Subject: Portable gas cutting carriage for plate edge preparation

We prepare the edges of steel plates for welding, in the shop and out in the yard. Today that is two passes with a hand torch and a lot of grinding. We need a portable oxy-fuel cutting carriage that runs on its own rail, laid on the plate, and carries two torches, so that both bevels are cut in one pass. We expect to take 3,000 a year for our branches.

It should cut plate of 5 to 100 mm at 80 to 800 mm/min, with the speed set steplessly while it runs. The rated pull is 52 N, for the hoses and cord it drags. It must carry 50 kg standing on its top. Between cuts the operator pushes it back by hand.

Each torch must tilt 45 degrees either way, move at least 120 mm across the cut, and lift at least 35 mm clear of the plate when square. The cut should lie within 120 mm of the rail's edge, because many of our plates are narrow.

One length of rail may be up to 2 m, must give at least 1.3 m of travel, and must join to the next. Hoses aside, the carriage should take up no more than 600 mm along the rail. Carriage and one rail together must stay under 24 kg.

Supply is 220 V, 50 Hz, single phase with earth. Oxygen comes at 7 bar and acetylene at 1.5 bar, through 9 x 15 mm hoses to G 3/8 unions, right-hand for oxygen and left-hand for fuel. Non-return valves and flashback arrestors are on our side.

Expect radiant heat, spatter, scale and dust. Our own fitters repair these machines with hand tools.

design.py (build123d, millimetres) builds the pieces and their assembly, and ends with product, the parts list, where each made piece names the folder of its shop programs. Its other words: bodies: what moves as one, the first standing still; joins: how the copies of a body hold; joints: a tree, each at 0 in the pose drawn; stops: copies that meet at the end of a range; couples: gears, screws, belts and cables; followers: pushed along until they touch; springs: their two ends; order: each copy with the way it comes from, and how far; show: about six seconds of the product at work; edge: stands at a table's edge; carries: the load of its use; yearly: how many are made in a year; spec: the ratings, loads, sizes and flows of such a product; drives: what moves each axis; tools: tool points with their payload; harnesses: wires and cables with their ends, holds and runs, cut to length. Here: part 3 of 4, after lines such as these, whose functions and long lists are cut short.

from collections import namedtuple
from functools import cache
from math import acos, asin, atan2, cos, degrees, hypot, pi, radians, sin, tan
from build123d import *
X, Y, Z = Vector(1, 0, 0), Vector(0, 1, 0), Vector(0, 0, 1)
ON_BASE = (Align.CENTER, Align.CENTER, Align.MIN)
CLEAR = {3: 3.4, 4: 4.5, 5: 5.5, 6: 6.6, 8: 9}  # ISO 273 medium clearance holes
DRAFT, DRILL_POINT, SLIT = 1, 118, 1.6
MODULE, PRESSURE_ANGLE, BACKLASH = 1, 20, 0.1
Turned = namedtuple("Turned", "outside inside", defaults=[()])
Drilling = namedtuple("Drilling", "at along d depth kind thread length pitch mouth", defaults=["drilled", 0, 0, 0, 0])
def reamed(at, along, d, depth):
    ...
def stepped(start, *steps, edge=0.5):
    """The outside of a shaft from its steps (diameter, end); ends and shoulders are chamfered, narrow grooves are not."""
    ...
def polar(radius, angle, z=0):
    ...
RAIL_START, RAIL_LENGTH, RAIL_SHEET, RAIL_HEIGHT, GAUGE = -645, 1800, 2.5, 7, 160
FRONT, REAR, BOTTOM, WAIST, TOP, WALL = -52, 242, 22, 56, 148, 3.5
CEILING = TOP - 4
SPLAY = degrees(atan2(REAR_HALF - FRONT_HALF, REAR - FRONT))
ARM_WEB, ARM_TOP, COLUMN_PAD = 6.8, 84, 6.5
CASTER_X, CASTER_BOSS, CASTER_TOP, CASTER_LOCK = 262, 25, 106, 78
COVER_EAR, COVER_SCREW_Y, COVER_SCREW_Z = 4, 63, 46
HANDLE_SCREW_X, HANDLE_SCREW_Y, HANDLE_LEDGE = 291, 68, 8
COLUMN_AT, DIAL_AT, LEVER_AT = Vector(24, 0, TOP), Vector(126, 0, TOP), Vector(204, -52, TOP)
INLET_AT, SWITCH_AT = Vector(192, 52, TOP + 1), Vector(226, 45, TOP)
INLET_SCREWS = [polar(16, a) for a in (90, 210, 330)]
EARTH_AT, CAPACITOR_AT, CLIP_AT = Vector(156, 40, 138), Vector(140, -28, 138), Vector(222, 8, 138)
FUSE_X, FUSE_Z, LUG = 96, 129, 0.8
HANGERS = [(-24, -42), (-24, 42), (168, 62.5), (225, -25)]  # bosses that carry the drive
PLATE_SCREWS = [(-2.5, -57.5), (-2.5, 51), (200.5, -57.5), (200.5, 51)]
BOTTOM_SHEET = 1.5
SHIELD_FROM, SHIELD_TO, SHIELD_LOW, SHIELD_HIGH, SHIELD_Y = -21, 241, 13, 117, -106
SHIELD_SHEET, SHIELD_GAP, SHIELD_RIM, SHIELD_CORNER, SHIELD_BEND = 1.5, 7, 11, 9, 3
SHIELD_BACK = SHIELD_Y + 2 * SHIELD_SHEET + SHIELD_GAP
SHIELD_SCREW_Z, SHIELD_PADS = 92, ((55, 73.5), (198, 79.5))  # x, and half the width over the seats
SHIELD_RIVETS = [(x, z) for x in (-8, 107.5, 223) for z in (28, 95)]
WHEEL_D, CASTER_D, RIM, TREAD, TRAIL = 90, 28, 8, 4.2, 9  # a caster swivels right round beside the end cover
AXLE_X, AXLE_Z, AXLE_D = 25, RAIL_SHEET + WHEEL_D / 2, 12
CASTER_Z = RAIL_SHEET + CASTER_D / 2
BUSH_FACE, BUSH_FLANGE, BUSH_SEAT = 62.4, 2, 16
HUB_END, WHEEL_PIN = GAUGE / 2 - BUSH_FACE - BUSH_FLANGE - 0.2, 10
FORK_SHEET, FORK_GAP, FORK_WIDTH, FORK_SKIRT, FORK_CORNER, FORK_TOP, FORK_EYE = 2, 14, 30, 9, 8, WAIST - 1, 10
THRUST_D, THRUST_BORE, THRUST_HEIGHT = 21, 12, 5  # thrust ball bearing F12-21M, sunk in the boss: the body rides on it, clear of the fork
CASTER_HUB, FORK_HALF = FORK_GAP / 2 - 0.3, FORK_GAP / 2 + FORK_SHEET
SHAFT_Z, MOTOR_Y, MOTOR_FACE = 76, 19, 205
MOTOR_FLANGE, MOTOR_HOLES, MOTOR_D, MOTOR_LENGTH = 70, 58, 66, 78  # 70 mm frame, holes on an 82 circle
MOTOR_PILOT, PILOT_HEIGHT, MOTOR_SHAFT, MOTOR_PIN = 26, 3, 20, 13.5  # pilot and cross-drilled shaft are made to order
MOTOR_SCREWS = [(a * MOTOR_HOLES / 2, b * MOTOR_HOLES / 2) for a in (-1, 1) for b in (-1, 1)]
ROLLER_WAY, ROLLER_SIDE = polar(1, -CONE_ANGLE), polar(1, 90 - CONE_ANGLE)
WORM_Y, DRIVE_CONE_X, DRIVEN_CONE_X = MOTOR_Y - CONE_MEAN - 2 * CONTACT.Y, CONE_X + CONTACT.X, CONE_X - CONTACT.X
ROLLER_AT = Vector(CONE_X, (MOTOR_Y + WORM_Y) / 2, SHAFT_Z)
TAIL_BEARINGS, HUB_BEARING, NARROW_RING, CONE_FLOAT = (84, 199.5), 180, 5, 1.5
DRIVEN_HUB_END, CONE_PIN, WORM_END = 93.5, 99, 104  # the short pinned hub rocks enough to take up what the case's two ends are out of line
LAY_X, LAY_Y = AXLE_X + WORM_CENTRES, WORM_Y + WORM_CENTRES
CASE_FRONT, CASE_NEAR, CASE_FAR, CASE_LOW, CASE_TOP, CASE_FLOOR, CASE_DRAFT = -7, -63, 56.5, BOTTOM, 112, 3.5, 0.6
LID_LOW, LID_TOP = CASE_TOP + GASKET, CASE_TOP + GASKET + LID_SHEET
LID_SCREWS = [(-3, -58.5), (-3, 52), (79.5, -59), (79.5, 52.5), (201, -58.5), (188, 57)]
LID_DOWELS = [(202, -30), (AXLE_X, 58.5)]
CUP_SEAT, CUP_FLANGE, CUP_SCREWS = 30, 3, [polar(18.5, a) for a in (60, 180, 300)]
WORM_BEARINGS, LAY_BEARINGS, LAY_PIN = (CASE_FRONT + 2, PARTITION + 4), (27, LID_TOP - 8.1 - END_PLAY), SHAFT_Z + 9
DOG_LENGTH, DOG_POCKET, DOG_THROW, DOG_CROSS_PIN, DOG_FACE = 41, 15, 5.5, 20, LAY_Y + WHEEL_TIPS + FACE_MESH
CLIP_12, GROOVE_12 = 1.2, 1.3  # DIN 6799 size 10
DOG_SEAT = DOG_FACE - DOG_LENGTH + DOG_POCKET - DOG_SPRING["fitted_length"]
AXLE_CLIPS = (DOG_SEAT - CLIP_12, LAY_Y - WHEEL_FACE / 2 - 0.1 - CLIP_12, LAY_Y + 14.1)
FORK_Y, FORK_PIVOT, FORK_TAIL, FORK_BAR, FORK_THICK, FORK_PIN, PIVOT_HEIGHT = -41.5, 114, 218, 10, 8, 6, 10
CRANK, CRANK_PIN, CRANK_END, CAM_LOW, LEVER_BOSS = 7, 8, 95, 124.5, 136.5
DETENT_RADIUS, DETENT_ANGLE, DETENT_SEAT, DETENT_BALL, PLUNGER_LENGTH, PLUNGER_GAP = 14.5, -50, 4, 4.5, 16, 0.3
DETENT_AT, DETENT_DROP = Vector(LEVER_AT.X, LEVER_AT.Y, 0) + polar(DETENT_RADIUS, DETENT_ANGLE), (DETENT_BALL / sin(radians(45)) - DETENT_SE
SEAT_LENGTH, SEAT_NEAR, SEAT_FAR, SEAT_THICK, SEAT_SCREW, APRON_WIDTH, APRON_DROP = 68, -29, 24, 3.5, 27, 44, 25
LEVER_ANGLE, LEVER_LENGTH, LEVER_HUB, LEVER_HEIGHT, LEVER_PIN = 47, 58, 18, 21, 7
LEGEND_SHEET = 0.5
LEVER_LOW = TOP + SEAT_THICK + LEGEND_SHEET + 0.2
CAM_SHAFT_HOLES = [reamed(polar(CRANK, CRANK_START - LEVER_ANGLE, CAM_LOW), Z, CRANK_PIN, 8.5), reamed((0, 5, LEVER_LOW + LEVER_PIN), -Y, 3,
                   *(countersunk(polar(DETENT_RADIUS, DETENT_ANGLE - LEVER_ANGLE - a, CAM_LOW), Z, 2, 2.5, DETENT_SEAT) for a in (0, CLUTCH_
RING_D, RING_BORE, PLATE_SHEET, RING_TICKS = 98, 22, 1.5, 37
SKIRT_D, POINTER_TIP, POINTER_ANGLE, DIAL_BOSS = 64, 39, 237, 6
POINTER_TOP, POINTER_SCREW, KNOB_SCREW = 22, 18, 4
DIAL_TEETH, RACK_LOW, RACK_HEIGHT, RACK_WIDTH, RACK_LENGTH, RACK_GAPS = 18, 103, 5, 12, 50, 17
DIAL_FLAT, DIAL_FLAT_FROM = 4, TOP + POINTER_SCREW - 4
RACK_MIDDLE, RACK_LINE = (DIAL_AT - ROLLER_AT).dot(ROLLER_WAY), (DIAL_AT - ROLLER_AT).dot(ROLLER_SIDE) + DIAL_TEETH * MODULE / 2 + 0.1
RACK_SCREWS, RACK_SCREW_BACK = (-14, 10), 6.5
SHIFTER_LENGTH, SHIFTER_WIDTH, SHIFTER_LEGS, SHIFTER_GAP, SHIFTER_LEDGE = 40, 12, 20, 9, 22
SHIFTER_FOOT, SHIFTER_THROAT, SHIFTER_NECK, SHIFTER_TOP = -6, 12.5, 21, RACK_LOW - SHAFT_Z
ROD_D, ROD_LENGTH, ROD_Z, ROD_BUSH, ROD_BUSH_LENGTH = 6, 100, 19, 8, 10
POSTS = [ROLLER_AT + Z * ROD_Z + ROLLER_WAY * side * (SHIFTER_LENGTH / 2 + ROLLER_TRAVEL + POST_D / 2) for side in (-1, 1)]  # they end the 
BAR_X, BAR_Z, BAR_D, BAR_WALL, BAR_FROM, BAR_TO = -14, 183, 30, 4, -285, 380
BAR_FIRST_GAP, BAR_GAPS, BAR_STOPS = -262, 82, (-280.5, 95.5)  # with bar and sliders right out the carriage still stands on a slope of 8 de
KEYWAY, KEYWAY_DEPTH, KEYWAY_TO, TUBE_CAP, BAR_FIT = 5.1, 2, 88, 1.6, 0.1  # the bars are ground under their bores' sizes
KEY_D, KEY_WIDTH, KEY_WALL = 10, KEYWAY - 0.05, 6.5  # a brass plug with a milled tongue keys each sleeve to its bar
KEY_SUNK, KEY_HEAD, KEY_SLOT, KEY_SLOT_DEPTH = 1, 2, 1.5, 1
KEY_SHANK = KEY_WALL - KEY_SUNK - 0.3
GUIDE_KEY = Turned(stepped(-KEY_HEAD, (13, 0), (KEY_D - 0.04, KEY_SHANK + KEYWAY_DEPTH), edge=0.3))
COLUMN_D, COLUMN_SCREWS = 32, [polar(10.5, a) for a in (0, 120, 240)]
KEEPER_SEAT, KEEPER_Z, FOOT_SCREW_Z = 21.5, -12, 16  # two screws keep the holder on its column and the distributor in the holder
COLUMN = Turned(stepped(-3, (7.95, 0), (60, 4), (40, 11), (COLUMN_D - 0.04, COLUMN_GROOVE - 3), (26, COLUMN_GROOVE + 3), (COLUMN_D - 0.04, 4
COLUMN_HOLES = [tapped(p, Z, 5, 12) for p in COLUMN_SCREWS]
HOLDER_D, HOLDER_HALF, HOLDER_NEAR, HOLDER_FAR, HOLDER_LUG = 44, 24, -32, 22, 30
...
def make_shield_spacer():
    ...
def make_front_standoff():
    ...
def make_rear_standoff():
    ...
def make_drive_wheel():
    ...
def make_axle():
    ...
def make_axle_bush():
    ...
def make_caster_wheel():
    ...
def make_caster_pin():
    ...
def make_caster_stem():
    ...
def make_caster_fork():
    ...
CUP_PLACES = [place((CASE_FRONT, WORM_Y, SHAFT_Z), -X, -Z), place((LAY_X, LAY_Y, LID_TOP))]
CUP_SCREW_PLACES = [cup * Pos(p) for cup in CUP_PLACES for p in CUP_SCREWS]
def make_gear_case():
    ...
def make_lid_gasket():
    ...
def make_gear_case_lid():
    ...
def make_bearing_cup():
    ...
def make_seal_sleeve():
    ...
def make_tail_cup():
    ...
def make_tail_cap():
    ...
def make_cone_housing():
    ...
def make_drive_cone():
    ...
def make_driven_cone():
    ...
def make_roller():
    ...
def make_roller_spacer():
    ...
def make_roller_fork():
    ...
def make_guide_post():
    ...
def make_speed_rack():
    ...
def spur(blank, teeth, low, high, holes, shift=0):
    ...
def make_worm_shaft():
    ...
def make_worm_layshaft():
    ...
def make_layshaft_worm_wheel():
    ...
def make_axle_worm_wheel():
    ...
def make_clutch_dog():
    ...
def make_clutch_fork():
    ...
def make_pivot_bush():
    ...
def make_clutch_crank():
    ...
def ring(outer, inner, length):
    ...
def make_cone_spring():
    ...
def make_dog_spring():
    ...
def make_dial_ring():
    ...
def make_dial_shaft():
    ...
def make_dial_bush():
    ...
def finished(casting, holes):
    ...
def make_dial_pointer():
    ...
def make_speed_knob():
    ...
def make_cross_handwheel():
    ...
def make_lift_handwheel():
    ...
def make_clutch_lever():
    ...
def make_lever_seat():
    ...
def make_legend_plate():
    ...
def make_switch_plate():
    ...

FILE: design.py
# ================================================================ column and torch arm
def make_column():
    return turned(COLUMN, COLUMN_HOLES)


def sleeve_on_bar(x, near, far, mode):
    for way, length in ((-Y, -near), (Y, far)):
        if mode == Mode.ADD:
            boss((x, 0, 0), way, SLEEVE_D, length)
        else:
            boss((x, 0, 0), way, BAR_D - 4.6, length, -2, mode)


def cored(at, way, d, length):
    """The tapered pin of a side core."""
    return Drilling(at, way, d, length, "cored")


HOLDER_CORES = [cored(side * HOLDER_HALF * Z, -side * Z, COLUMN_D - 2, HOLDER_HALF) for side in (1, -1)]


def core_out(cores):
    for c in cores:
        boss(c.at, c.along, c.d, c.depth, 1.5, Mode.SUBTRACT)


@cache
def holder_casting():
    with BuildPart() as part:
        Cylinder(HOLDER_D / 2, 2 * HOLDER_HALF, rotation=(0, 0, 90))
        sleeve_on_bar(HOLDER_OFFSET, HOLDER_NEAR, HOLDER_FAR, Mode.ADD)
        extrude(block(Plane.XZ, HOLDER_OFFSET + 8, -8, -15, 15, 2), 12, both=True, taper=2)
        extrude(block(Plane.XZ, HOLDER_OFFSET - 7, HOLDER_OFFSET + 7, 17, BAR_LOCK_BOSS, 2), 8 - BAR_LOCK_Y, taper=DRAFT)
        with BuildSketch(Plane.XZ):
            with Locations((HOLDER_LUG - 7, 0)):
                SlotCenterToCenter(14, 19)
        extrude(amount=11, both=True, taper=2)
        sleeve_on_bar(HOLDER_OFFSET, HOLDER_NEAR, HOLDER_FAR, Mode.SUBTRACT)
        core_out(HOLDER_CORES)
    return part.part


def make_bar_holder():
    with BuildPart() as part:
        add(holder_casting())
        bore(HOLDER_BORES)
        extrude(block(Plane.XZ, 0, 2 * HOLDER_LUG, -HOLDER_D, HOLDER_D), SLIT / 2, both=True, mode=Mode.SUBTRACT)
        drill([HOLDER_KEY_SEAT, *HOLDER_SEATS, *HOLDER_HOLES])
    return part.part


def make_cross_bar():
    with BuildPart() as part:
        with BuildSketch(Plane.XZ.offset(-BAR_TO)):
            Circle((BAR_D - BAR_FIT) / 2)
            Circle(BAR_D / 2 - BAR_WALL, mode=Mode.SUBTRACT)
        extrude(amount=BAR_TO - BAR_FROM)
        teeth = Plane(origin=RACK_WAY * (BAR_D / 2 - MODULE) - WHEEL_WAY * BAR_D / 2, x_dir=Y, z_dir=WHEEL_WAY)
        extrude(rack_gaps(teeth, BAR_FIRST_GAP, BAR_GAPS), BAR_D, mode=Mode.SUBTRACT)
        with BuildSketch(level(-BAR_D / 2)):
            with Locations((0, (BAR_FROM + KEYWAY_TO) / 2)):
                SlotCenterToCenter(KEYWAY_TO - BAR_FROM, KEYWAY, rotation=90)
        extrude(amount=KEYWAY_DEPTH, mode=Mode.SUBTRACT)
        drill(BAR_HOLES)
    return part.part


GIB_PLANE = Plane(origin=(0, 0, 0), x_dir=-RACK_WAY, z_dir=-Y)
LIFT_HALF = (LIFT_SLEEVE_HIGH - LIFT_SLEEVE_LOW) / 2
SLIDER_CORES = [cored(Vector(LIFT_OFFSET, 0, LIFT_SLEEVE_HIGH), -Z, LIFT_D - 2, LIFT_HALF), cored(Vector(LIFT_OFFSET, 0, LIFT_SLEEVE_LOW), Z, LIFT_D - 2, LIFT_HALF)]


@cache
def slider_casting():
    with BuildPart() as part:
        sleeve_on_bar(0, -SLEEVE_HALF, SLEEVE_HALF, Mode.ADD)
        extrude(block(GIB_PLANE, 16, GIB_RADIUS + 8, -GIB_HALF, GIB_HALF, 2), SLEEVE_HALF, both=True, taper=DRAFT)
        with Locations(place((LIFT_OFFSET, 0, LIFT_SLEEVE_LOW), Z, Y)):
            Cylinder(LIFT_SLEEVE / 2, 2 * LIFT_HALF, align=ON_BASE)
        extrude(block(Plane.XZ, LIFT_OFFSET + 5, -10, -15, 12, 2), 8, both=True, taper=2)
        extrude(block(Plane.XZ, LIFT_OFFSET, -10, -SLIDER_RIB / 2, SLIDER_RIB / 2), LIFT_SLEEVE / 2 - 0.3, both=True, taper=2)
        with BuildPart():
            with Locations(place(CROSS_PINION - WHEEL_WAY * 16, WHEEL_WAY, Y)):
                Cylinder(PINION_BOSS / 2, PINION_MOUTH + 18, align=ON_BASE)
            extrude(block(Plane(origin=CROSS_PINION, x_dir=WHEEL_WAY, z_dir=Y), -15.5, PINION_MOUTH + 1.5, -PINION_BOSS, PINION_BOSS), PINION_BOSS, both=True, taper=2, mode=Mode.INTERSECT)
        boss(LIFT_PINION, Y, PINION_BOSS + 1, PINION_MOUTH)
        boss(LIFT_PINION, -Y, PINION_BOSS + 1, 9.5, 8)
        boss(LIFT_PINION, -Y, 16, 15)
        boss(LIFT_KEY - Y * KEY_WALL, Y, 14.6, KEY_WALL, 2)
        with BuildSketch(Plane.XZ):
            with Locations(*[(EAR_X + 4, z) for z in EAR_Z]):
                SlotCenterToCenter(8, 11)
        extrude(amount=EAR_HALF, both=True, taper=2)
        sleeve_on_bar(0, -SLEEVE_HALF, SLEEVE_HALF, Mode.SUBTRACT)
        core_out([*SLIDER_CORES, cored(LIFT_PINION + Y * PINION_MOUTH, -Y, 13, 18)])
    return part.part


def make_slider():
    with BuildPart() as part:
        add(slider_casting())
        bore(SLIDER_BORES)
        extrude(block(GIB_PLANE, 0, 2 * GIB_RADIUS, -SLIT / 2, SLIT / 2), SLEEVE_HALF + 1, both=True, mode=Mode.SUBTRACT)
        extrude(block(Plane.XZ, 2 * LIFT_OFFSET, LIFT_OFFSET, LIFT_SLEEVE_LOW - 1, LIFT_SLEEVE_HIGH + 1), SLIT / 2, both=True, mode=Mode.SUBTRACT)
        drill([KEY_SEAT, LIFT_KEY_SEAT, BUSH_SEAT_FACE, *pinion_seat(CROSS_PINION, WHEEL_WAY), *pinion_seat(LIFT_PINION, Y), *GIB_SEATS, *SLIDER_HOLES])
    return part.part


def make_rack_pinion():
    return spur(PINION, PINION_TEETH, -PINION_FACE / 2, PINION_FACE / 2, PINION_HOLES, PINION_SHIFT)


def make_pinion_bush():
    return turned(PINION_BUSH, hexagon=BUSH_HEX)


def make_lift_bar():
    with BuildPart() as part:
        with BuildSketch(level(LIFT_FROM)):
            Circle((LIFT_D - BAR_FIT) / 2)
            Circle(LIFT_D / 2 - LIFT_WALL, mode=Mode.SUBTRACT)
        extrude(amount=LIFT_TO - LIFT_FROM)
        extrude(rack_gaps(Plane(origin=(MODULE - LIFT_D / 2, LIFT_D / 2, 0), x_dir=Z, z_dir=-Y), LIFT_FIRST_GAP, LIFT_GAPS), LIFT_D, mode=Mode.SUBTRACT)
        with BuildSketch(Plane.XZ.offset(-LIFT_D / 2)):
            with Locations((0, (LIFT_KEYWAY_FROM + LIFT_TO) / 2)):
                SlotCenterToCenter(LIFT_TO - LIFT_KEYWAY_FROM, KEYWAY, rotation=90)
        extrude(amount=KEYWAY_DEPTH, mode=Mode.SUBTRACT)
        extrude(block(level(SWING_PIN_Z), -LIFT_D, LIFT_D, -LIFT_D, SWING_PIN / 2), SWING_SLOT / 2, both=True, mode=Mode.SUBTRACT)
        drill(LIFT_HOLES)
    return part.part


def make_guide_key():
    with BuildPart() as part:
        revolve(half_section(GUIDE_KEY), Axis.Z)
        for side in (-1, 1):
            extrude(block(level(KEY_SHANK), side * KEY_WIDTH / 2, side * KEY_D, -KEY_D, KEY_D), KEY_D, mode=Mode.SUBTRACT)
        extrude(block(level(-KEY_HEAD), -KEY_SLOT / 2, KEY_SLOT / 2, -KEY_D, KEY_D), KEY_SLOT_DEPTH, mode=Mode.SUBTRACT)
    return part.part


KNUCKLE_HALF = (KNUCKLE_FACE - KNUCKLE_BACK) / 2
KNUCKLE_CORES = [cored(X * KNUCKLE_FACE, -X, SWIVEL_D - 2.2, KNUCKLE_HALF), cored(X * KNUCKLE_BACK, X, SWIVEL_D - 2.2, KNUCKLE_HALF), cored(Z * KNUCKLE_TOP, -Z, LIFT_D - 2.2, KNUCKLE_TOP - LIFT_FROM - 1.1)]


@cache
def knuckle_casting():
    with BuildPart() as part:
        boss((KNUCKLE_BACK, 0, 0), X, KNUCKLE_D, 2 * KNUCKLE_HALF, 0)
        fillet(part.edges().sort_by(Axis.X)[0], 3)
        boss((0, 0, 0), Z, LIFT_SLEEVE, KNUCKLE_TOP, 0)
        boss((0, 0, 0), -Z, 14, KNUCKLE_BOSS, 0)
        boss((0, LIFT_D / 2, SWING_LOCK), Y, 10.5, SWING_BOSS - LIFT_D / 2, 1.5)
        core_out(KNUCKLE_CORES)
    return part.part

def make_knuckle():
    with BuildPart() as part:
        add(knuckle_casting())
        bore([KNUCKLE_SOCKET], through=False)
        with BuildSketch(Plane.YZ.offset(KNUCKLE_FACE)):
            with BuildLine(mode=Mode.PRIVATE) as path:
                CenterArc((0, 0), BEVEL_STOP, 270 - STOP_ARC, 2 * STOP_ARC)
            SlotArc(path.edge(), STOP_SLOT)
        extrude(amount=STOP_SLOT_DEPTH, dir=-X, mode=Mode.SUBTRACT)
        with BuildSketch(Plane.YZ.offset(INDEX_FLOOR)):
            with Locations((0, sum(INDEX_ENDS) / 2)):
                SlotCenterToCenter(INDEX_ENDS[0] - INDEX_ENDS[1], INDEX_WIDTH, rotation=90)
        extrude(amount=INDEX_DEPTH, dir=X, mode=Mode.SUBTRACT)
        drill([KNUCKLE_SPOT_FACE, *KNUCKLE_HOLES])
    return part.part


BEVEL_TICKS = [polar(COLLAR_D / 2 + 0.2, a) for a in range(-BEVEL, BEVEL + 1, BEVEL_STEP)]


def make_swivel_pin():
    with BuildPart() as part:
        revolve(Rot(0, 0, 90) * half_section(SWIVEL_PIN), Axis.Z)
        with BuildSketch(level(COLLAR_FACE)):
            with Locations(*BEVEL_TICKS):
                Circle(0.5)
        extrude(amount=TICK_LENGTH, mode=Mode.SUBTRACT)
        drill(SWIVEL_PIN_HOLES)
    return part.part


CLAMP_CORES = [cored(X * NECK_END, X, 13.8, 15)]


@cache
def clamp_casting():
    with BuildPart() as part:
        for way in (Z, -Z):
            boss((0, 0, 0), way, CLAMP_D, CLAMP_HALF, 1.5)
        revolve(place(X * NECK_END, X, Z) * half_section(Turned([(NECK_D, 0), (NECK_D, 16), (21, 23), (21, 28)])), Axis.X)
        extrude(block(Plane.XY, 15, CLAMP_LUG + 8, -GIB_HALF, GIB_HALF, 2), 8, both=True, taper=2)
        for way in (Z, -Z):
            boss((0, 0, 0), way, TORCH_D - 3, CLAMP_HALF + 1, -2, Mode.SUBTRACT)
        core_out(CLAMP_CORES)
    return part.part


def make_torch_holder():
    with BuildPart() as part:
        add(clamp_casting())
        bore([CLAMP_BORE])
        extrude(block(Plane.XZ, 0, 2 * CLAMP_LUG, -CLAMP_D, CLAMP_D), SLIT / 2, both=True, mode=Mode.SUBTRACT)
        drill([CLAMP_SEAT, *CLAMP_HOLES])
    return part.part


# ================================================================ gas
@cache
def distributor_forging():
    with BuildPart() as part:
        with BuildSketch() as plan:
            RectangleRounded(2 * BLOCK_X, 2 * BLOCK_Y, 3)
            SlotOverall(2 * LOBE_END, LOBE, rotation=90)
            fillet([v for v in plan.vertices() if abs(abs(v.X) - LOBE / 2) < 0.01 and abs(abs(v.Y) - BLOCK_Y) < 0.01], 2)
        extrude(amount=BLOCK_HALF, both=True, taper=3)
        fillet(part.edges().group_by(Axis.Z)[0] + part.edges().group_by(Axis.Z)[-1], 1.2)
    return part.part


def make_distributor():
    return finished(distributor_forging(), BLOCK_HOLES)


def make_distributor_foot():
    return turned(FOOT, FOOT_HOLES)


def make_gallery_plug():
    return turned(PLUG)


def make_valve_stub():
    return turned(nipple(VALVE_UNION))


def make_valve_riser():
    return turned(tail(VALVE_UNION))


def make_riser_nut():
    return turned(union_nut(VALVE_UNION), hexagon=VALVE_UNION.hexagon)


def make_fuel_riser_nut():
    return turned(union_nut(VALVE_UNION, left=True), hexagon=VALVE_UNION.hexagon)


def make_valve_body():
    return turned(VALVE_BODY, [*VALVE_PORTS[0], *VALVE_PORTS[1]])


def make_valve_spindle():
    with BuildPart() as part:
        revolve(half_section(SPINDLE), Axis.Z)
        with BuildSketch(level(VALVE_KNOB_LOW)):
            Circle(VALVE_STEM_D)
            Rectangle(STEM_SQUARE, STEM_SQUARE, mode=Mode.SUBTRACT)
        extrude(amount=SQUARE_LENGTH, mode=Mode.SUBTRACT)
    return part.part


def make_packing_washer():
    return turned(PACKING_WASHER)


def make_valve_packing():
    return turned(PACKING)


def make_gland_nut():
    return turned(GLAND_NUT, hexagon=GLAND_HEX)


def make_valve_knob():
    with BuildPart() as part:
        extrude(fluted(Plane.XY, VALVE_KNOB_D, 14, 2, 1), VALVE_KNOB_HEIGHT - 2, taper=2)
        boss((0, 0, VALVE_KNOB_HEIGHT - 2), Z, VALVE_KNOB_D - 3, 2, 15)
        boss((0, 0, VALVE_KNOB_HEIGHT), -Z, 17, VALVE_KNOB_HEIGHT - VALVE_KNOB_WEB, 5, Mode.SUBTRACT)
        with BuildSketch():
            RectangleRounded(KNOB_SQUARE, KNOB_SQUARE, 0.3)
        extrude(amount=VALVE_KNOB_WEB, mode=Mode.SUBTRACT)
        draft(part.faces(Select.LAST).filter_by(Plane.XY, reverse=True), Plane.XY, DRAFT)
    return part.part


def make_hose_nipple():
    return turned(nipple(TORCH_UNION))


def make_hose_tail():
    return turned(tail(TORCH_UNION))


def make_union_nut():
    return turned(union_nut(TORCH_UNION), hexagon=TORCH_UNION.hexagon)


def make_fuel_union_nut():
    return turned(union_nut(TORCH_UNION, left=True), hexagon=TORCH_UNION.hexagon)


def make_inlet_nipple():
    return turned(nipple(SUPPLY_UNION), hexagon=INLET_HEX)


def make_inlet_tail():
    return turned(tail(SUPPLY_UNION))


def make_oxygen_nut():
    return turned(union_nut(SUPPLY_UNION), hexagon=SUPPLY_UNION.hexagon)


def make_fuel_nut():
    return turned(union_nut(SUPPLY_UNION, left=True), hexagon=SUPPLY_UNION.hexagon)


def make_torch():
    return turned(TORCH, TORCH_HOLES, TORCH_HEX)


def make_nozzle_nut():
    return turned(NOZZLE_NUT, hexagon=NOZZLE_HEX)


# ================================================================ bought parts
HEADS = {"ISO4762": {3: (5.5, 3, 2.5), 4: (7, 4, 3), 5: (8.5, 5, 4), 6: (10, 6, 5)}, "ISO7045": {3: (5.6, 2.4, 0), 4: (8, 3.1, 0), 6: (12, 4.6, 0)}, "ISO7380": {5: (9.5, 2.75, 3), 6: (10.5, 3.3, 4)}, "ISO4026": {5: (5, 0, 2.5)}}


def make_screw(standard, d, length):
    head, height, key = HEADS[standard][d]
    crown = [(head, 0), (head, 0.9 * height), (0.9 * head, height)] if standard == "ISO4762" else [(head, 0), (head, 0.4 * height), (0.58 * head, height)] if height else []
    with BuildPart() as part:
        revolve(half_section(Turned([(0.78 * d, -length), (d, 0.12 * d - length), (d, 0), *crown])), Axis.Z)
        with BuildSketch(level(height)):
            if key:
                RegularPolygon(key / 2, 6, major_radius=False)
            else:
                Rectangle(head / 2, d / 5)
                Rectangle(d / 5, head / 2)
        extrude(amount=-0.4 * d, mode=Mode.SUBTRACT)
    return part.part


def make_pin(d, length):
    return turned(Turned(stepped(0, (d, length), edge=d / 10)))


def make_spring_pin(d, length):
    """Drawn nearly closed, as in its hole; free, it is a tenth larger."""
    with BuildPart() as part:
        revolve(half_section(Turned(stepped(0, (d + 0.05, length), edge=0.3), [(0.6 * d, 0), (0.6 * d, length)])), Axis.Z)
        extrude(block(Plane.XY, 0, d, -0.2, 0.2), length, mode=Mode.SUBTRACT)
    return part.part


def make_tube_cap(bore_d):
    """A dished disc, as it sits when flattened in its bore."""
    return turned(Turned(stepped(0, (bore_d + 0.08, TUBE_CAP), edge=0.3)))


def make_rivet():
    """As set, and named by its grip; before setting, its shank is 18 long."""
    grip = SHIELD_BACK - SHIELD_Y
    with BuildPart() as part:
        with BuildSketch(Plane.XZ):
            with BuildLine():
                RadiusArc((0, 3.6), (5.25, 0), 5.63)
                Polyline((5.25, 0), (3, 0), (3, -grip), (5.25, -grip))
                RadiusArc((5.25, -grip), (0, -grip - 3.6), 5.63)
                Line((0, -grip - 3.6), (0, 3.6))
            make_face()
        revolve(axis=Axis.Z)
    return part.part


def make_clip(groove, outer, thickness, mouth=0.85):
    with BuildPart() as part:
        with BuildSketch():
            Circle(outer / 2)
            Circle(groove / 2, mode=Mode.SUBTRACT)
            Rectangle(outer, mouth * groove, align=(Align.MIN, Align.CENTER), mode=Mode.SUBTRACT)
        extrude(amount=thickness)
    return part.part


def make_nut(d, hexagon, height):
    return turned(Turned(stepped(0, (1.17 * hexagon, height)), [(d, 0), (d, height)]), hexagon=hexagon)


WING_SHANK, BEVEL_SHANK, SWING_SHANK = 16, 12, 10
WING = [(-4, 2), (4, 2), (14, 10), (12, 17), (6, 16), (2, 7), (-2, 7), (-6, 16), (-12, 17), (-14, 10)]  # for M6


def make_wing_screw(d, shank):
    size = d / 6
    with BuildPart() as part:
        revolve(half_section(Turned([(0.8 * d, -shank), (d, 0.1 * d - shank), (d, 0), (11.5 * size, 0), (9 * size, 8 * size)])), Axis.Z)
        extrude(outline(Plane.XZ, [(size * u, size * z) for u, z in WING], 2.5 * size), 1.2 * size, both=True)
    return part.part


def make_ball_plunger():
    return turned(Turned(stepped(-PLUNGER_LENGTH, (8, 0), edge=0.8), [(0, -PLUNGER_LENGTH), (0, -6), (DETENT_BALL + 0.05, -6), (DETENT_BALL + 0.05, 0)]))


def make_plunger_ball():
    with BuildPart() as part:
        Sphere(DETENT_BALL / 2)
    return part.part


def make_clamp_lever():
    way = Vector(0.75, 0, 0.66).normalized()
    with BuildPart() as part:
        revolve(half_section(Turned(stepped(-20, (8, 0), (17, 16), edge=0.8))), Axis.Z)
        boss(Z * 9, way, 6, 36, 0)
        with Locations(Z * 9 + way * 38):
            Sphere(6)
    return part.part


MOTOR_SOCKET, ROTOR_D, ROTOR_FROM, ROTOR_TO = Vector(MOTOR_D / 2 + 5, -8, 47), 34, 22, 58  # the socket lies on top, behind the body, where a hand reaches it


def make_motor_stator():
    with BuildPart() as part:
        with BuildSketch():
            RectangleRounded(MOTOR_FLANGE, MOTOR_FLANGE, 5)
            with Locations(*MOTOR_SCREWS):
                Circle(CLEAR[5] / 2, mode=Mode.SUBTRACT)
        extrude(amount=7)
        revolve(half_section(Turned(stepped(-PILOT_HEIGHT, (MOTOR_PILOT - 0.02, 0), (MOTOR_D, MOTOR_LENGTH), edge=0.5))), Axis.Z)
        with Locations(MOTOR_SOCKET - (4, 6, 0)):
            Box(18, 12, 18)
        Hole(5.05)
        boss((0, 0, ROTOR_FROM - 3), Z, ROTOR_D + 0.6, ROTOR_TO - ROTOR_FROM + 6, 0, Mode.SUBTRACT)
    return part.part


def make_motor_rotor():
    with BuildPart() as part:
        revolve(half_section(Turned(stepped(-MOTOR_SHAFT, (9.99, ROTOR_FROM), (ROTOR_D, ROTOR_TO), (9.99, MOTOR_LENGTH + 3), (20, MOTOR_LENGTH + 15)))), Axis.Z)
        drill([reamed((5, 0, -MOTOR_PIN), -X, 3, 11)])
        with Locations((0, 0, MOTOR_LENGTH + 9)), PolarLocations(19, 6):  # fan
            Box(22, 1.2, 12, rotation=(40, 0, 0))
    return part.part


def make_power_inlet():
    return turned(Turned([(18, -11), (18, 0), (40, 0), (40, 2), (24, 2), (24, 7), (22, 7), (22, 14)]), [Drilling(p + Z * 2, -Z, CLEAR[3], 3) for p in INLET_SCREWS])


PLUG_ELBOW, PLUG_TAIL, PLUG_WAY = 23, 18, polar(1, 160)


def make_power_plug():
    with BuildPart() as part:
        revolve(half_section(Turned([(26, 7), (26, 15), (23, 17), (18, 17), (18, 29), (15, 30)], [(22, 7), (22, 14), (0, 14), (0, 30)])), Axis.Z)
        boss(Z * PLUG_ELBOW, PLUG_WAY, 10.5, PLUG_TAIL)
    return part.part


TOGGLE_PIVOT, TOGGLE_THROW, SWITCH_DEPTH = 7, 12, 20


def make_direction_switch():
    with BuildPart() as part:
        extrude(block(level(CEILING - TOP), -6.5, 6.5, -10, 10), 4 - SWITCH_DEPTH)
        boss((0, 0, CEILING - TOP), Z, 12, 13, 0)
        boss((0, 0, 3.5), Z, 7, 6, 0, Mode.SUBTRACT)
    return part.part


def make_switch_toggle():
    with BuildPart() as part:
        Sphere(3.45)
        boss((0, 0, 0), Z, 3, 17, -2)
        with Locations((0, 0, 17)):
            Sphere(2.2)
    return part.part


FUSE_DEPTH = 30


def make_fuse_holder():
    return turned(Turned([(10, -FUSE_DEPTH), (10, -10), (12, -10), (12, 0), (16, 0), (16, 3), (13, 3), (12, 11)]))


CAPACITOR_END = 43


def make_capacitor():
    with BuildPart() as part:
        extrude(block(level(-5), 7, CAPACITOR_END, -12, 12, 1.5), 14)
        extrude(block(Plane.XY, -5, 8, -5, 5, 1), 2)
        Hole(CLEAR[4] / 2)
    return part.part


CLIP_EYE = Vector(10, 0, 3)


def make_cable_clip():
    with BuildPart() as part:
        extrude(block(Plane.XY, -5, CLIP_EYE.X, -4, 4), 2)
        boss(CLIP_EYE - Y * 4, Y, 7, 8, 0)
        boss(CLIP_EYE - Y * 4, Y, 4.2, 8, 0, Mode.SUBTRACT)
        Hole(CLEAR[4] / 2)
    return part.part


def make_nozzle():
    (wide, low), (narrow, high) = NOZZLE_SEAT
    seat = lambda z: wide + (narrow - wide) * (z - low) / (high - low)
    grooves = [p for z, d in ((64, 8.4), (70, 5.6)) for p in ((seat(z - 1.7), z - 1.7), (d, z - 1.7), (d, z + 1.7), (seat(z + 1.7), z + 1.7))]
    shape = Turned([(7, 0), (12, 36), (12, 44), (16.6, 44), (16.6, 47), (14, 47), (14, low), (wide, low), *grooves, (seat(high - 0.5), high - 0.5)], [(1.6, 0), (1.6, 12), (2.4, 14), (2.4, high - 0.5)])
    return turned(shape, [h for a in range(30, 360, 60) for h in (passage(polar(2.3, a, -0.5), polar(3.1, a, 69.5), 1.2), Drilling(polar(5, a, 64), -polar(1, a), 0.8, 1.8))])


def make_ferrule(u):
    return turned(Turned([(u.hose, 7.5), (u.hose + 1.6, 8.5), (u.hose + 1.6, u.tail)], [(u.neck, 7.5), (u.neck, HOSE_FROM), (u.hose, HOSE_FROM), (u.hose, u.tail)]))


SUPPLY_BORE, BAND_AT, BAND_WIDTH, BAND_SHEET = 9, 21, 8, 0.6


def make_hose_end():
    """Drawn free, before its tail stretches it."""
    return ring(SUPPLY_UNION.hose, SUPPLY_BORE, SUPPLY_UNION.tail - HOSE_FROM)


def make_hose_clip():
    worm_at = Vector(SUPPLY_UNION.hose / 2 + 4, 0, 0)
    with BuildPart() as part:
        Cylinder(SUPPLY_UNION.hose / 2 + BAND_SHEET, BAND_WIDTH)
        boss(worm_at - Y * 6, Y, 7.5, 12, 0)
        extrude(block(Plane.XZ, worm_at.X - 4.5, worm_at.X, -3, 3), 5, both=True)
        with BuildSketch(Plane(origin=worm_at + Y * 6, z_dir=Y)):
            RegularPolygon(3.5, 6, major_radius=False)
        extrude(amount=4)
        Hole(SUPPLY_UNION.hose / 2)
    return part.part


# ================================================================ places
def meshed(at, axis, toward, along, gap, radius):
    """A pinion turned so that a tooth stands in the rack's gap, which lies so far along from the pitch point."""
    return place(at, axis, toward * cos(gap / radius) + along * sin(gap / radius))


def cross_pin(frame, z, length, way=X):
    return frame * place(Z * z - way * length / 2, way)


def radial_screw(frame, z, top, way):
    return frame * place(Z * z + way * top, way)


def spot(frame, x=0, y=0, z=0):
    return (frame * Pos(x, y, z)).position


def way_of(frame):
    return Plane(frame).z_dir


def on_axle(y, way=Y):
    return place((AXLE_X, y, AXLE_Z), way, X)


def on_worm_shaft(x):
    return place((x, WORM_Y, SHAFT_Z), X, Y)


def on_motor_axis(x):
    return place((x, MOTOR_Y, SHAFT_Z), X, Z)


def on_layshaft(z, across=-X):
    return place((LAY_X, LAY_Y, z), Z, across)


SIDES = (-1, 1)
WHEEL_PLACES = [place((AXLE_X, s * GAUGE / 2, AXLE_Z), -s * Y, Z) for s in SIDES]
CASTER_PLACES = [place((CASTER_X - TRAIL, s * GAUGE / 2, CASTER_Z), -s * Y, -Z) for s in SIDES]
DOG_PLACE = on_axle(DOG_FACE, -Y)
MOTOR_PLACE = place((MOTOR_FACE, MOTOR_Y, SHAFT_Z), X, Z)
SHIFTER_PLACE, ROLLER_PLACE = place(ROLLER_AT, Z, ROLLER_WAY), place(ROLLER_AT, ROLLER_WAY, Z)
DIAL_PLACE, LEVER_PLACE = place(DIAL_AT, Z, polar(1, POINTER_ANGLE)), place((LEVER_AT.X, LEVER_AT.Y, 0), Z, polar(1, LEVER_ANGLE))
TAIL_PLACES = [on_motor_axis(TAIL_BEARINGS[0]), on_worm_shaft(TAIL_BEARINGS[1])]
FUSE_PLACE, CAPACITOR_PLACE, CLIP_PLACE = place(FUSE_AT, FUSE_WAY, polar(1, SPLAY)), place(CAPACITOR_AT, -Z, X), place(CLIP_AT, -Z, -X)
HOLDER_PLACE, BAR_PLACE, BLOCK_PLACE = Pos(COLUMN_AT.X, 0, BAR_Z), Pos(BAR_X, 0, BAR_Z), Pos(COLUMN_AT.X, 0, BLOCK_Z)
SLIDERS = [Pos(BAR_X, u.y, BAR_Z) for u in UNITS]
LIFTS = [Pos(BAR_X + LIFT_OFFSET, u.y, u.z) for u in UNITS]
KNUCKLES = [lift * place((0, 0, 0), Z, u.side * X) for lift, u in zip(LIFTS, UNITS)]
SWIVELS = [lift * Rot(u.bevel, 0, 0) * place((0, 0, 0), u.side * X, Z) for lift, u in zip(LIFTS, UNITS)]
CLAMPS = [lift * Rot(u.bevel, 0, 0) * place((u.side * TORCH_OFFSET, 0, 0), Z, u.side * X) for lift, u in zip(LIFTS, UNITS)]
TORCHES = [lift * Rot(u.bevel, 0, 0) * Pos(u.side * TORCH_OFFSET, 0, -u.reach) * Rot(0, 0, turn) for lift, u, turn in zip(LIFTS, UNITS, (180, 60))]
CROSS_PINIONS = [slider * meshed(CROSS_PINION, WHEEL_WAY, -RACK_WAY, Y, BAR_FIRST_GAP - u.y, PINION_RADIUS) for slider, u in zip(SLIDERS, UNITS)]
LIFT_PINIONS = [slider * meshed(LIFT_PINION, Y, X, Z, u.z + LIFT_FIRST_GAP - BAR_Z - LIFT_PINION.Z, PINION_RADIUS) for slider, u in zip(SLIDERS, UNITS)]
PINIONS = CROSS_PINIONS + LIFT_PINIONS
KEYS = [*(p * Pos(0, 0, KEY_SUNK - SLEEVE_D / 2) for p in (*SLIDERS, BAR_PLACE)), *(p * place(LIFT_KEY - Y * KEY_SUNK, -Y) for p in SLIDERS)]
VALVES = [place((COLUMN_AT.X + x, y, VALVE_Z), polar(1, a), Z) for x, y, a in RISERS]
STUBS = [BLOCK_PLACE * Pos(x, y, BLOCK_HALF) for x, y, _ in RISERS]
STUB_UNIONS = [p * Pos(0, 0, VALVE_UNION.length) for p in STUBS]
NIPPLES = [*(v * place((VALVE_D / 2, 0, OUTLET), X, Z) for v in VALVES), *(t * place(polar(PORT_RADIUS, a, TORCH_TOP), Z, polar(1, a + 30)) for t in TORCHES for a in PORTS)]
UNIONS = [n * Pos(0, 0, TORCH_UNION.length) for n in NIPPLES]
INLETS = [BLOCK_PLACE * place((BLOCK_X, s * INLET_Y, LOW_GALLERY), X, Y) for s in SIDES]  # oxygen, fuel
INLET_UNIONS = [n * Pos(0, 0, SUPPLY_UNION.length) for n in INLETS]


def for_fuel(places):
    return places[::3]


def for_oxygen(places):
    return [p for k, p in enumerate(places) if k % 3]


if __name__ == "__main__":
    drive_wheel, axle_bush, bearing_cup, roller_spacer, shield_spacer = make_drive_wheel(), make_axle_bush(), make_bearing_cup(), make_roller_spacer(), make_shield_spacer()
    caster_wheel, caster_pin, caster_stem, caster_fork, caster_bearing = make_caster_wheel(), make_caster_pin(), make_caster_stem(), make_caster_fork(), ring(THRUST_D, THRUST_BORE, THRUST_HEIGHT)
    slider, rack_pinion, pinion_bush, cross_handwheel, lift_handwheel = make_slider(), make_rack_pinion(), make_pinion_bush(), make_cross_handwheel(), make_lift_handwheel()
    lift_bar, knuckle, swivel_pin, torch_holder, torch, nozzle, nozzle_nut = make_lift_bar(), make_knuckle(), make_swivel_pin(), make_torch_holder(), make_torch(), make_nozzle(), make_nozzle_nut()
    riser, valve_body, spindle, packing, gland_nut, valve_knob = make_valve_riser(), make_valve_body(), make_valve_spindle(), make_valve_packing(), make_gland_nut(), make_valve_knob()
    hose_nipple, hose_tail, union_nut_piece, ferrule, plug = make_hose_nipple(), make_hose_tail(), make_union_nut(), make_ferrule(TORCH_UNION), make_gallery_plug()
    valve_stub, riser_nut, fuel_riser_nut, fuel_union_nut, packing_washer = make_valve_stub(), make_riser_nut(), make_fuel_riser_nut(), make_fuel_union_nut(), make_packing_washer()
    inlet_nipple, inlet_tail, hose_end_piece, hose_clip, guide_key, guide_post = make_inlet_nipple(), make_inlet_tail(), make_hose_end(), make_hose_clip(), make_guide_key(), make_guide_post()
    cap_3x8, cap_3x10, cap_4x5, cap_4x12, cap_5x16, cap_6x12 = (make_screw("ISO4762", d, length) for d, length in ((3, 8), (3, 10), (4, 5), (4, 12), (5, 16), (6, 12)))
    pan_3x8, pan_4x6, pan_4x10, pan_4x14, pan_6x25, pan_6x30 = (make_screw("ISO7045", d, length) for d, length in ((3, 8), (4, 6), (4, 10), (4, 14), (6, 25), (6, 30)))
    button_5x12, button_6x10, button_6x20, set_5x8 = make_screw("ISO7380", 5, 12), make_screw("ISO7380", 6, 10), make_screw("ISO7380", 6, 20), make_screw("ISO4026", 5, 8)
    wing_screw, bevel_wing_screw, swing_wing_screw, lift_wing_screw = (make_wing_screw(d, shank) for d, shank in ((6, WING_SHANK), (6, BEVEL_SHANK), (5, SWING_SHANK), (4, WING_SHANK)))
    pin_3x8, pin_3x10, pin_4x8, solid_4x20 = (make_pin(d, length) for d, length in ((3, 8), (3, 10), (4, 8), (4, 20)))
    pin_3x18, pin_4x20, pin_4x30 = (make_spring_pin(d, length) for d, length in ((3, 18), (4, 20), (4, 30)))
    clip_10, clip_6, wave_washer, knob_nut, panel_nut = make_clip(10, 20, CLIP_12), make_clip(6, 12, 0.7), ring(16, 8.4, 0.5), make_nut(KNOB_STUD, 5.5, 2.4), make_nut(12, 15, 2.5)
    inner_ring, outer_ring, bar_cap, lift_cap = ring(13.8, 10, 6), ring(22, 14.2, 6), make_tube_cap(BAR_D - 2 * BAR_WALL), make_tube_cap(LIFT_D - 2 * LIFT_WALL)
    small_inner_ring, small_outer_ring, rod_bush, lock_nut = ring(10.6, 8, NARROW_RING), ring(16, 11, NARROW_RING), ring(ROD_BUSH + 0.04, ROD_D + 0.04, ROD_BUSH_LENGTH), make_nut(6, 10, 3)

    assembly = Compound(children=[
        Location((RAIL_START, 0, 0)) * make_rail(),  # Rail-1
        Location() * make_body(),  # Body-1
        Location() * make_end_cover(),  # End cover-1
        *[place((REAR + COVER_EAR, s * COVER_SCREW_Y, COVER_SCREW_Z), X) * button_5x12 for s in SIDES],  # Cover screw
        Location() * make_handle(),  # Handle-1
        *[Location((HANDLE_SCREW_X, s * HANDLE_SCREW_Y, ARM_TOP + HANDLE_LEDGE)) * button_6x20 for s in SIDES],  # Handle screw
        Location((0, 0, BOTTOM - BOTTOM_SHEET)) * make_bottom_plate(),  # Bottom plate-1
        *[place((x, y, BOTTOM - BOTTOM_SHEET), -Z) * pan_4x10 for x, y in PLATE_SCREWS],  # Bottom screw
        place((0, SHIELD_Y, 0), -Y) * make_heat_shield(),  # Heat shield-1
        place((0, SHIELD_BACK, 0), -Y) * make_inner_shield(),  # Inner shield-1
        *[place((x, SHIELD_Y + SHIELD_SHEET, z), Y) * shield_spacer for x, z in SHIELD_RIVETS],  # Shield spacer
        *[place((x, SHIELD_Y, z), -Y) * rivet for rivet in [make_rivet()] for x, z in SHIELD_RIVETS],  # Shield rivet
        place((SHIELD_PADS[0][0], SHIELD_BACK, SHIELD_SCREW_Z), Y) * make_front_standoff(),  # Front standoff-1
        place((SHIELD_PADS[1][0], SHIELD_BACK, SHIELD_SCREW_Z), Y) * make_rear_standoff(),  # Rear standoff-1
        place((SHIELD_PADS[0][0], SHIELD_BACK - SHIELD_SHEET, SHIELD_SCREW_Z), -Y) * pan_6x30,  # Front shield screw-1
        place((SHIELD_PADS[1][0], SHIELD_BACK - SHIELD_SHEET, SHIELD_SCREW_Z), -Y) * pan_6x25,  # Rear shield screw-1
        *[Location((CASTER_X, s * GAUGE / 2, FORK_TOP)) * caster_stem for s in SIDES],  # Caster stem
        *[Location((CASTER_X, s * GAUGE / 2, FORK_TOP)) * caster_fork for s in SIDES],  # Caster fork
        *[Location((CASTER_X, s * GAUGE / 2, FORK_TOP)) * caster_bearing for s in SIDES],  # Caster bearing
        *[place((CASTER_X, s * GAUGE / 2, FORK_TOP - FORK_SHEET), -Z) * button_6x10 for s in SIDES],  # Stem screw
        *[place((CASTER_X, s * (GAUGE / 2 + 16.5), CASTER_LOCK), s * Y) * cap_6x12 for s in SIDES],  # Caster lock screw
        *[place((CASTER_X, s * (GAUGE / 2 + 12.2), CASTER_LOCK), s * Y) * lock_nut for s in SIDES],  # Caster lock nut
        *[p * caster_wheel for p in CASTER_PLACES],  # Caster wheel
        *[p * caster_pin for p in CASTER_PLACES],  # Caster pin
        *[p * Location((0, 0, FORK_HALF + 0.25), 180) * clip_6 for p in CASTER_PLACES],  # Caster clip

        Location() * make_gear_case(),  # Gear case-1
        Location((0, 0, CASE_TOP)) * make_lid_gasket(),  # Lid gasket-1
        Location((0, 0, LID_LOW)) * make_gear_case_lid(),  # Gear case lid-1
        *[Location((x, y, LID_TOP)) * cap_4x12 for x, y in LID_SCREWS],  # Lid screw
        *[Location((x, y, LID_TOP - 10)) * pin_3x10 for x, y in LID_DOWELS],  # Lid dowel
        *[place((x, y, LID_LOW), -Z) * cap_4x12 for x, y in HANGERS],  # Hanger screw
        *[p * bearing_cup for p in CUP_PLACES],  # Bearing cup

        *[p * Pos(0, 0, CUP_FLANGE) * cap_3x8 for p in CUP_SCREW_PLACES],  # Cup screw
        *[p * outer_ring for p in (*map(on_worm_shaft, WORM_BEARINGS), on_layshaft(LAY_BEARINGS[1]))],  # Bearing outer ring
        *[p * inner_ring for p in (*map(on_worm_shaft, WORM_BEARINGS), on_layshaft(LAY_BEARINGS[1]))],  # Bearing inner ring
        on_layshaft(LAY_BEARINGS[0]) * small_outer_ring,  # Foot bearing outer ring-1
        on_layshaft(LAY_BEARINGS[0]) * small_inner_ring,  # Foot bearing inner ring-1
        on_worm_shaft(0) * make_seal_sleeve(),  # Seal sleeve-1
        on_worm_shaft(0) * make_worm_shaft(),  # Worm shaft-1
        cross_pin(on_worm_shaft(0), CONE_PIN, 18) * pin_3x18,  # Cone pin-1
        place((DRIVEN_CONE_X, WORM_Y, SHAFT_Z), -X, Y) * make_driven_cone(),  # Driven cone-1
        on_layshaft(0) * make_worm_layshaft(),  # Worm layshaft-1
        on_layshaft(SHAFT_Z) * make_layshaft_worm_wheel(),  # Layshaft worm wheel-1
        cross_pin(on_layshaft(0), LAY_PIN, 18) * pin_3x18,  # Worm wheel pin-1
        *[on_axle(s * BUSH_FACE, s * Y) * axle_bush for s in SIDES],  # Axle bush
        on_axle(0) * make_axle(),  # Axle-1
        *[place((AXLE_X, y, AXLE_Z), Y, -Z) * clip_10 for y in AXLE_CLIPS],  # Axle clip
        on_axle(LAY_Y) * make_axle_worm_wheel(),  # Axle worm wheel-1
        *[p * drive_wheel for p in WHEEL_PLACES],  # Drive wheel
        *[cross_pin(p, WHEEL_PIN, 20) * pin_4x20 for p in WHEEL_PLACES],  # Wheel pin
        DOG_PLACE * make_clutch_dog(),  # Clutch dog-1
        cross_pin(DOG_PLACE, DOG_CROSS_PIN, 20, Y) * solid_4x20,  # Axle cross pin-1
        on_axle(DOG_SEAT) * make_dog_spring(),  # Dog spring-1
        Location((FORK_PIVOT, FORK_Y, LID_TOP + 0.05)) * make_clutch_fork(),  # Clutch fork-1
        place((AXLE_X, FORK_Y, LID_TOP + FORK_THICK + 1), -Z) * make_pin(FORK_PIN, 65),  # Fork pin-1
        Location((FORK_PIVOT, FORK_Y, LID_TOP)) * make_pivot_bush(),  # Pivot bush-1
        Location((FORK_PIVOT, FORK_Y, LID_TOP + PIVOT_HEIGHT)) * make_screw("ISO7045", 4, 20),  # Pivot screw-1
        place((FORK_PIVOT, FORK_Y, LID_LOW), -Z) * make_nut(4, 7, 5),  # Pivot nut-1
        MOTOR_PLACE * make_motor_stator(),  # Motor stator-1
        MOTOR_PLACE * make_motor_rotor(),  # Motor rotor-1
        *[MOTOR_PLACE * Pos(a, b, 7) * cap_5x16 for a, b in MOTOR_SCREWS],  # Motor screw
        cross_pin(MOTOR_PLACE, -MOTOR_PIN, 18) * pin_3x18,  # Motor pin-1
        on_motor_axis(DRIVE_CONE_X) * make_drive_cone(),  # Drive cone-1
        on_motor_axis(0) * make_cone_housing(),  # Cone housing-1
        on_motor_axis(0) * make_tail_cup(),  # Tail cup-1
        on_worm_shaft(0) * make_tail_cap(),  # Tail cap-1
        on_motor_axis(HUB_BEARING) * ring(26, 20.3, NARROW_RING),  # Hub bearing outer ring-1
        on_motor_axis(HUB_BEARING) * ring(19.9, 17, NARROW_RING),  # Hub bearing inner ring-1
        *[p * small_outer_ring for p in TAIL_PLACES],  # Tail bearing outer ring
        *[p * small_inner_ring for p in TAIL_PLACES],  # Tail bearing inner ring
        on_motor_axis(HUB_BEARING + NARROW_RING) * make_cone_spring(),  # Cone spring-1
        *[place(p, Z, -s * ROLLER_WAY) * guide_post for p, s in zip(POSTS, SIDES)],  # Guide post
        *[Location((p.X, p.Y, LID_TOP)) * pan_4x10 for p in POSTS],  # Post screw
        ROLLER_PLACE * Pos(ROD_Z, 0, -ROD_LENGTH / 2) * make_pin(ROD_D, ROD_LENGTH),  # Guide rod-1
        SHIFTER_PLACE * make_roller_fork(),  # Roller fork-1
        *[ROLLER_PLACE * Pos(ROD_Z, 0, u) * rod_bush for u in (-SHIFTER_LENGTH / 2, SHIFTER_LENGTH / 2 - ROD_BUSH_LENGTH)],  # Rod bush
        SHIFTER_PLACE * Pos(RACK_MIDDLE, RACK_LINE, SHIFTER_TOP) * make_speed_rack(),  # Speed rack-1
        *[SHIFTER_PLACE * Pos(u, RACK_LINE + RACK_SCREW_BACK, SHIFTER_TOP + RACK_HEIGHT) * cap_3x10 for u in RACK_SCREWS],  # Rack screw
        ROLLER_PLACE * Pos(0, 0, -SHIFTER_LEGS / 2) * solid_4x20,  # Roller pin-1
        *[ROLLER_PLACE * Pos(0, 0, z) * roller_spacer for z in (-4.5, 2.5)],  # Roller spacer
        ROLLER_PLACE * Pos(0, 0, -2.5) * ring(6.9, 4, 5),  # Roller bearing inner ring-1
        ROLLER_PLACE * Pos(0, 0, -2.5) * ring(13, 7.3, 5),  # Roller bearing outer ring-1
        ROLLER_PLACE * make_roller(),  # Roller-1

        DIAL_PLACE * make_dial_ring(),  # Dial ring-1
        DIAL_PLACE * Pos(0, 0, -TOP) * make_dial_shaft(),  # Dial shaft-1
        DIAL_PLACE * Pos(0, 0, -TOP) * make_dial_bush(),  # Dial bush-1
        DIAL_PLACE * Pos(0, 0, DIAL_BOSS) * ring(20, 10.5, 0.5),  # Dial wave washer-1
        DIAL_PLACE * make_dial_pointer(),  # Dial pointer-1
        DIAL_PLACE * Pos(0, 0, POINTER_TOP) * make_speed_knob(),  # Speed knob-1
        *[radial_screw(DIAL_PLACE, z, DIAL_FLAT + 8, Y) * set_5x8 for z in (POINTER_SCREW, POINTER_TOP + KNOB_SCREW)],  # Dial set screw
        SEAT_PLACE * make_lever_seat(),  # Lever seat-1
        SEAT_PLACE * Pos(0, 0, SEAT_THICK) * make_legend_plate(),  # Legend plate-1
        *[Location(p + Z * (SEAT_THICK + LEGEND_SHEET)) * pan_3x8 for p in SEAT_SCREWS],  # Seat screw
        LEVER_PLACE * make_clutch_crank(),  # Clutch crank-1
        LEVER_PLACE * Pos(CAM_SHAFT_HOLES[0].at - Z * 11.5) * make_pin(CRANK_PIN, 20),  # Crank pin-1
        LEVER_PLACE * Pos(0, 0, LEVER_LOW) * make_clutch_lever(),  # Clutch lever-1
        cross_pin(LEVER_PLACE, LEVER_LOW + LEVER_PIN, 18, Y) * pin_3x18,  # Lever pin-1
        Location(DETENT_AT + Z * (CAM_LOW - PLUNGER_GAP)) * make_ball_plunger(),  # Ball plunger-1
        Location(DETENT_AT + Z * (CAM_LOW - DETENT_DROP)) * make_plunger_ball(),  # Plunger ball-1
        Location(DETENT_AT + Z * LID_TOP, DETENT_ANGLE - 30) * make_nut(8, 13, 4),  # Plunger nut-1

        Location(INLET_AT) * make_power_inlet(),  # Power inlet-1
        *[Location(INLET_AT + p + Z * 2) * pan_3x8 for p in INLET_SCREWS],  # Inlet screw
        Location(INLET_AT) * make_power_plug(),  # Power plug-1
        Location(SWITCH_AT) * make_switch_plate(),  # Switch plate-1
        Location(SWITCH_AT) * make_direction_switch(),  # Direction switch-1
        Location(SWITCH_AT + Z * TOGGLE_PIVOT, (0, -TOGGLE_THROW, 0)) * make_switch_toggle(),  # Switch toggle-1
        *[p * panel_nut for p in (Location(SWITCH_AT + Z * PLATE_SHEET), FUSE_PLACE * Pos(0, 0, -FUSE_WALL - 2.5))],  # Panel nut
        FUSE_PLACE * make_fuse_holder(),  # Fuse holder-1
        CAPACITOR_PLACE * make_capacitor(),  # Capacitor-1
        CLIP_PLACE * make_cable_clip(),  # Cable clip-1
        *[place(p - Z * gap, -Z) * pan_4x6 for p, gap in ((CAPACITOR_AT, 2), (CLIP_AT, 2))],  # Clip screw
        place(EARTH_AT - Z * LUG, -Z) * ring(8, 4.3, 0.5),  # Earth lock washer-1
        place(EARTH_AT - Z * (LUG + 0.5), -Z) * pan_4x6,  # Earth screw-1

        Location(COLUMN_AT) * make_column(),  # Column-1
        *[place(COLUMN_AT + p - Z * COLUMN_PAD, -Z) * cap_5x16 for p in COLUMN_SCREWS],  # Column screw
        HOLDER_PLACE * make_bar_holder(),  # Bar holder-1
        HOLDER_PLACE * place((HOLDER_LUG, 11, 0), Y, (0.7, 0, 0.7)) * make_clamp_lever(),  # Clamp lever-1
        HOLDER_PLACE * place((0, KEEPER_SEAT, KEEPER_Z), Y) * make_screw("ISO4762", 5, 8),  # Keeper screw-1
        HOLDER_PLACE * place((0, KEEPER_SEAT, FOOT_SCREW_Z), Y) * make_screw("ISO4762", 5, 12),  # Foot screw-1
        BAR_PLACE * make_cross_bar(),  # Cross bar-1
        *[BAR_PLACE * place(Y * y, Y) * bar_cap for y in (BAR_FROM, BAR_TO - TUBE_CAP)],  # Cross bar cap
        BAR_PLACE * place((0, BAR_LOCK_Y, (BAR_D - BAR_FIT) / 2 + WING_SHANK), Z, Y) * wing_screw,  # Bar wing screw-1
        *[p * guide_key for p in KEYS],  # Guide key
        *[BAR_PLACE * place(Y * y - WHEEL_WAY * (BAR_D - BAR_FIT) / 2, -WHEEL_WAY) * cap_4x5 for y in BAR_STOPS],  # Bar stop screw
        *[p * slider for p in SLIDERS],  # Slider
        *[p * place(Y * y - RACK_WAY * GIB_RADIUS + WHEEL_WAY * GIB_SEAT, WHEEL_WAY) * pan_4x14 for p in SLIDERS for y in GIB_SCREWS],  # Gib screw
        *[p * place((EAR_X, EAR_HALF, EAR_Z[0]), Y) * pan_4x14 for p in SLIDERS],  # Ear screw
        *[p * place((EAR_X, EAR_HALF, EAR_Z[1]), Y) * lift_wing_screw for p in SLIDERS],  # Lift wing screw
        *[p * place(WHEEL_WAY * GIB_SEAT - RACK_WAY * GIB_RADIUS, WHEEL_WAY, Y) * wing_screw for p in SLIDERS],  # Slider wing screw
        *[p * rack_pinion for p in PINIONS],  # Rack pinion
        *[p * pinion_bush for p in PINIONS],  # Pinion bush
        *[p * Pos(0, 0, PINION_MOUTH + 4) * wave_washer for p in PINIONS],  # Drag washer
        *[p * Pos(0, 0, HANDWHEEL_LOW) * cross_handwheel for p in CROSS_PINIONS],  # Cross handwheel
        *[p * Pos(0, 0, HANDWHEEL_LOW) * lift_handwheel for p in LIFT_PINIONS],  # Lift handwheel
        *[cross_pin(p, HANDWHEEL_LOW + HANDWHEEL_PIN, 18) * pin_3x18 for p in PINIONS],  # Handwheel pin
        *[p * lift_bar for p in LIFTS],  # Lift bar
        *[p * Pos(0, 0, LIFT_TO - TUBE_CAP) * lift_cap for p in LIFTS],  # Lift bar cap
        *[p * place(LIFT_STOP_WAY * (LIFT_D - BAR_FIT) / 2 + Z * LIFT_STOP, LIFT_STOP_WAY) * cap_4x5 for p in LIFTS],  # Lift stop screw
        *[p * knuckle for p in KNUCKLES],  # Knuckle
        *[p * place((LIFT_SLEEVE / 2, 0, SWING_PIN_Z), -X) * pin_3x8 for p in KNUCKLES],  # Swing pin
        *[p * place((0, (LIFT_D - BAR_FIT) / 2 + SWING_SHANK, SWING_LOCK), Y) * swing_wing_screw for p in KNUCKLES],  # Swing wing screw
        *[p * Pos(-BEVEL_STOP, 0, COLLAR_FACE - 3) * pin_4x8 for p in SWIVELS],  # Bevel stop pin
        *[p * place((0, 0, -8.5 - BEVEL_SHANK), -Z) * bevel_wing_screw for p in LIFTS],  # Bevel wing screw
        *[p * swivel_pin for p in SWIVELS],  # Swivel pin
        *[cross_pin(p, NECK_PIN, 30) * pin_4x30 for p in SWIVELS],  # Neck pin
        *[p * torch_holder for p in CLAMPS],  # Torch holder
        *[p * place((CLAMP_LUG, GIB_SEAT, 0), Y, Z) * wing_screw for p in CLAMPS],  # Torch wing screw
        *[p * torch for p in TORCHES],  # Torch
        *[p * nozzle for p in TORCHES],  # Nozzle
        *[p * nozzle_nut for p in TORCHES],  # Nozzle nut

        HOLDER_PLACE * Pos(0, 0, HOLDER_HALF) * make_distributor_foot(),  # Distributor foot-1
        BLOCK_PLACE * make_distributor(),  # Distributor-1
        *[BLOCK_PLACE * place(Vector(g.at) + g.along * 0.2, g.along) * plug for g in GALLERIES],  # Gallery plug
        INLETS[0] * inlet_nipple,  # Oxygen inlet-1
        INLETS[1] * inlet_nipple,  # Fuel inlet-1
        INLET_UNIONS[0] * make_oxygen_nut(),  # Oxygen nut-1
        INLET_UNIONS[1] * make_fuel_nut(),  # Fuel nut-1
        *[p * inlet_tail for p in INLET_UNIONS],  # Inlet tail
        INLET_UNIONS[0] * Pos(0, 0, HOSE_FROM) * hose_end_piece,  # Oxygen hose end-1
        INLET_UNIONS[1] * Pos(0, 0, HOSE_FROM) * hose_end_piece,  # Fuel hose end-1
        *[p * Location((0, 0, BAND_AT), 180) * hose_clip for p in INLET_UNIONS],  # Hose clip
        *[p * valve_stub for p in for_oxygen(STUBS)],  # Valve stub
        *[p * valve_stub for p in for_fuel(STUBS)],  # Fuel valve stub
        *[p * riser for p in STUB_UNIONS],  # Valve riser
        *[p * riser_nut for p in for_oxygen(STUB_UNIONS)],  # Riser nut
        *[p * fuel_riser_nut for p in for_fuel(STUB_UNIONS)],  # Fuel riser nut
        *[p * valve_body for p in VALVES],  # Valve body
        *[p * spindle for p in VALVES],  # Valve spindle
        *[p * Pos(0, 0, BOX_FLOOR + PACKING_LENGTH) * packing_washer for p in VALVES],  # Packing washer
        *[p * Pos(0, 0, BOX_FLOOR) * packing for p in VALVES],  # Valve packing
        *[p * Pos(0, 0, VALVE_END) * gland_nut for p in VALVES],  # Gland nut
        *[p * Pos(0, 0, VALVE_KNOB_LOW) * valve_knob for p in VALVES],  # Valve knob
        *[p * Pos(0, 0, VALVE_KNOB_LOW + VALVE_KNOB_WEB) * knob_nut for p in VALVES],  # Knob nut
        *[p * hose_nipple for p in for_oxygen(NIPPLES)],  # Hose nipple
        *[p * hose_nipple for p in for_fuel(NIPPLES)],  # Fuel hose nipple
        *[p * hose_tail for p in UNIONS],  # Hose tail
        *[p * union_nut_piece for p in for_oxygen(UNIONS)],  # Union nut
        *[p * fuel_union_nut for p in for_fuel(UNIONS)],  # Fuel union nut
        *[p * ferrule for p in UNIONS],  # Hose ferrule
    ])
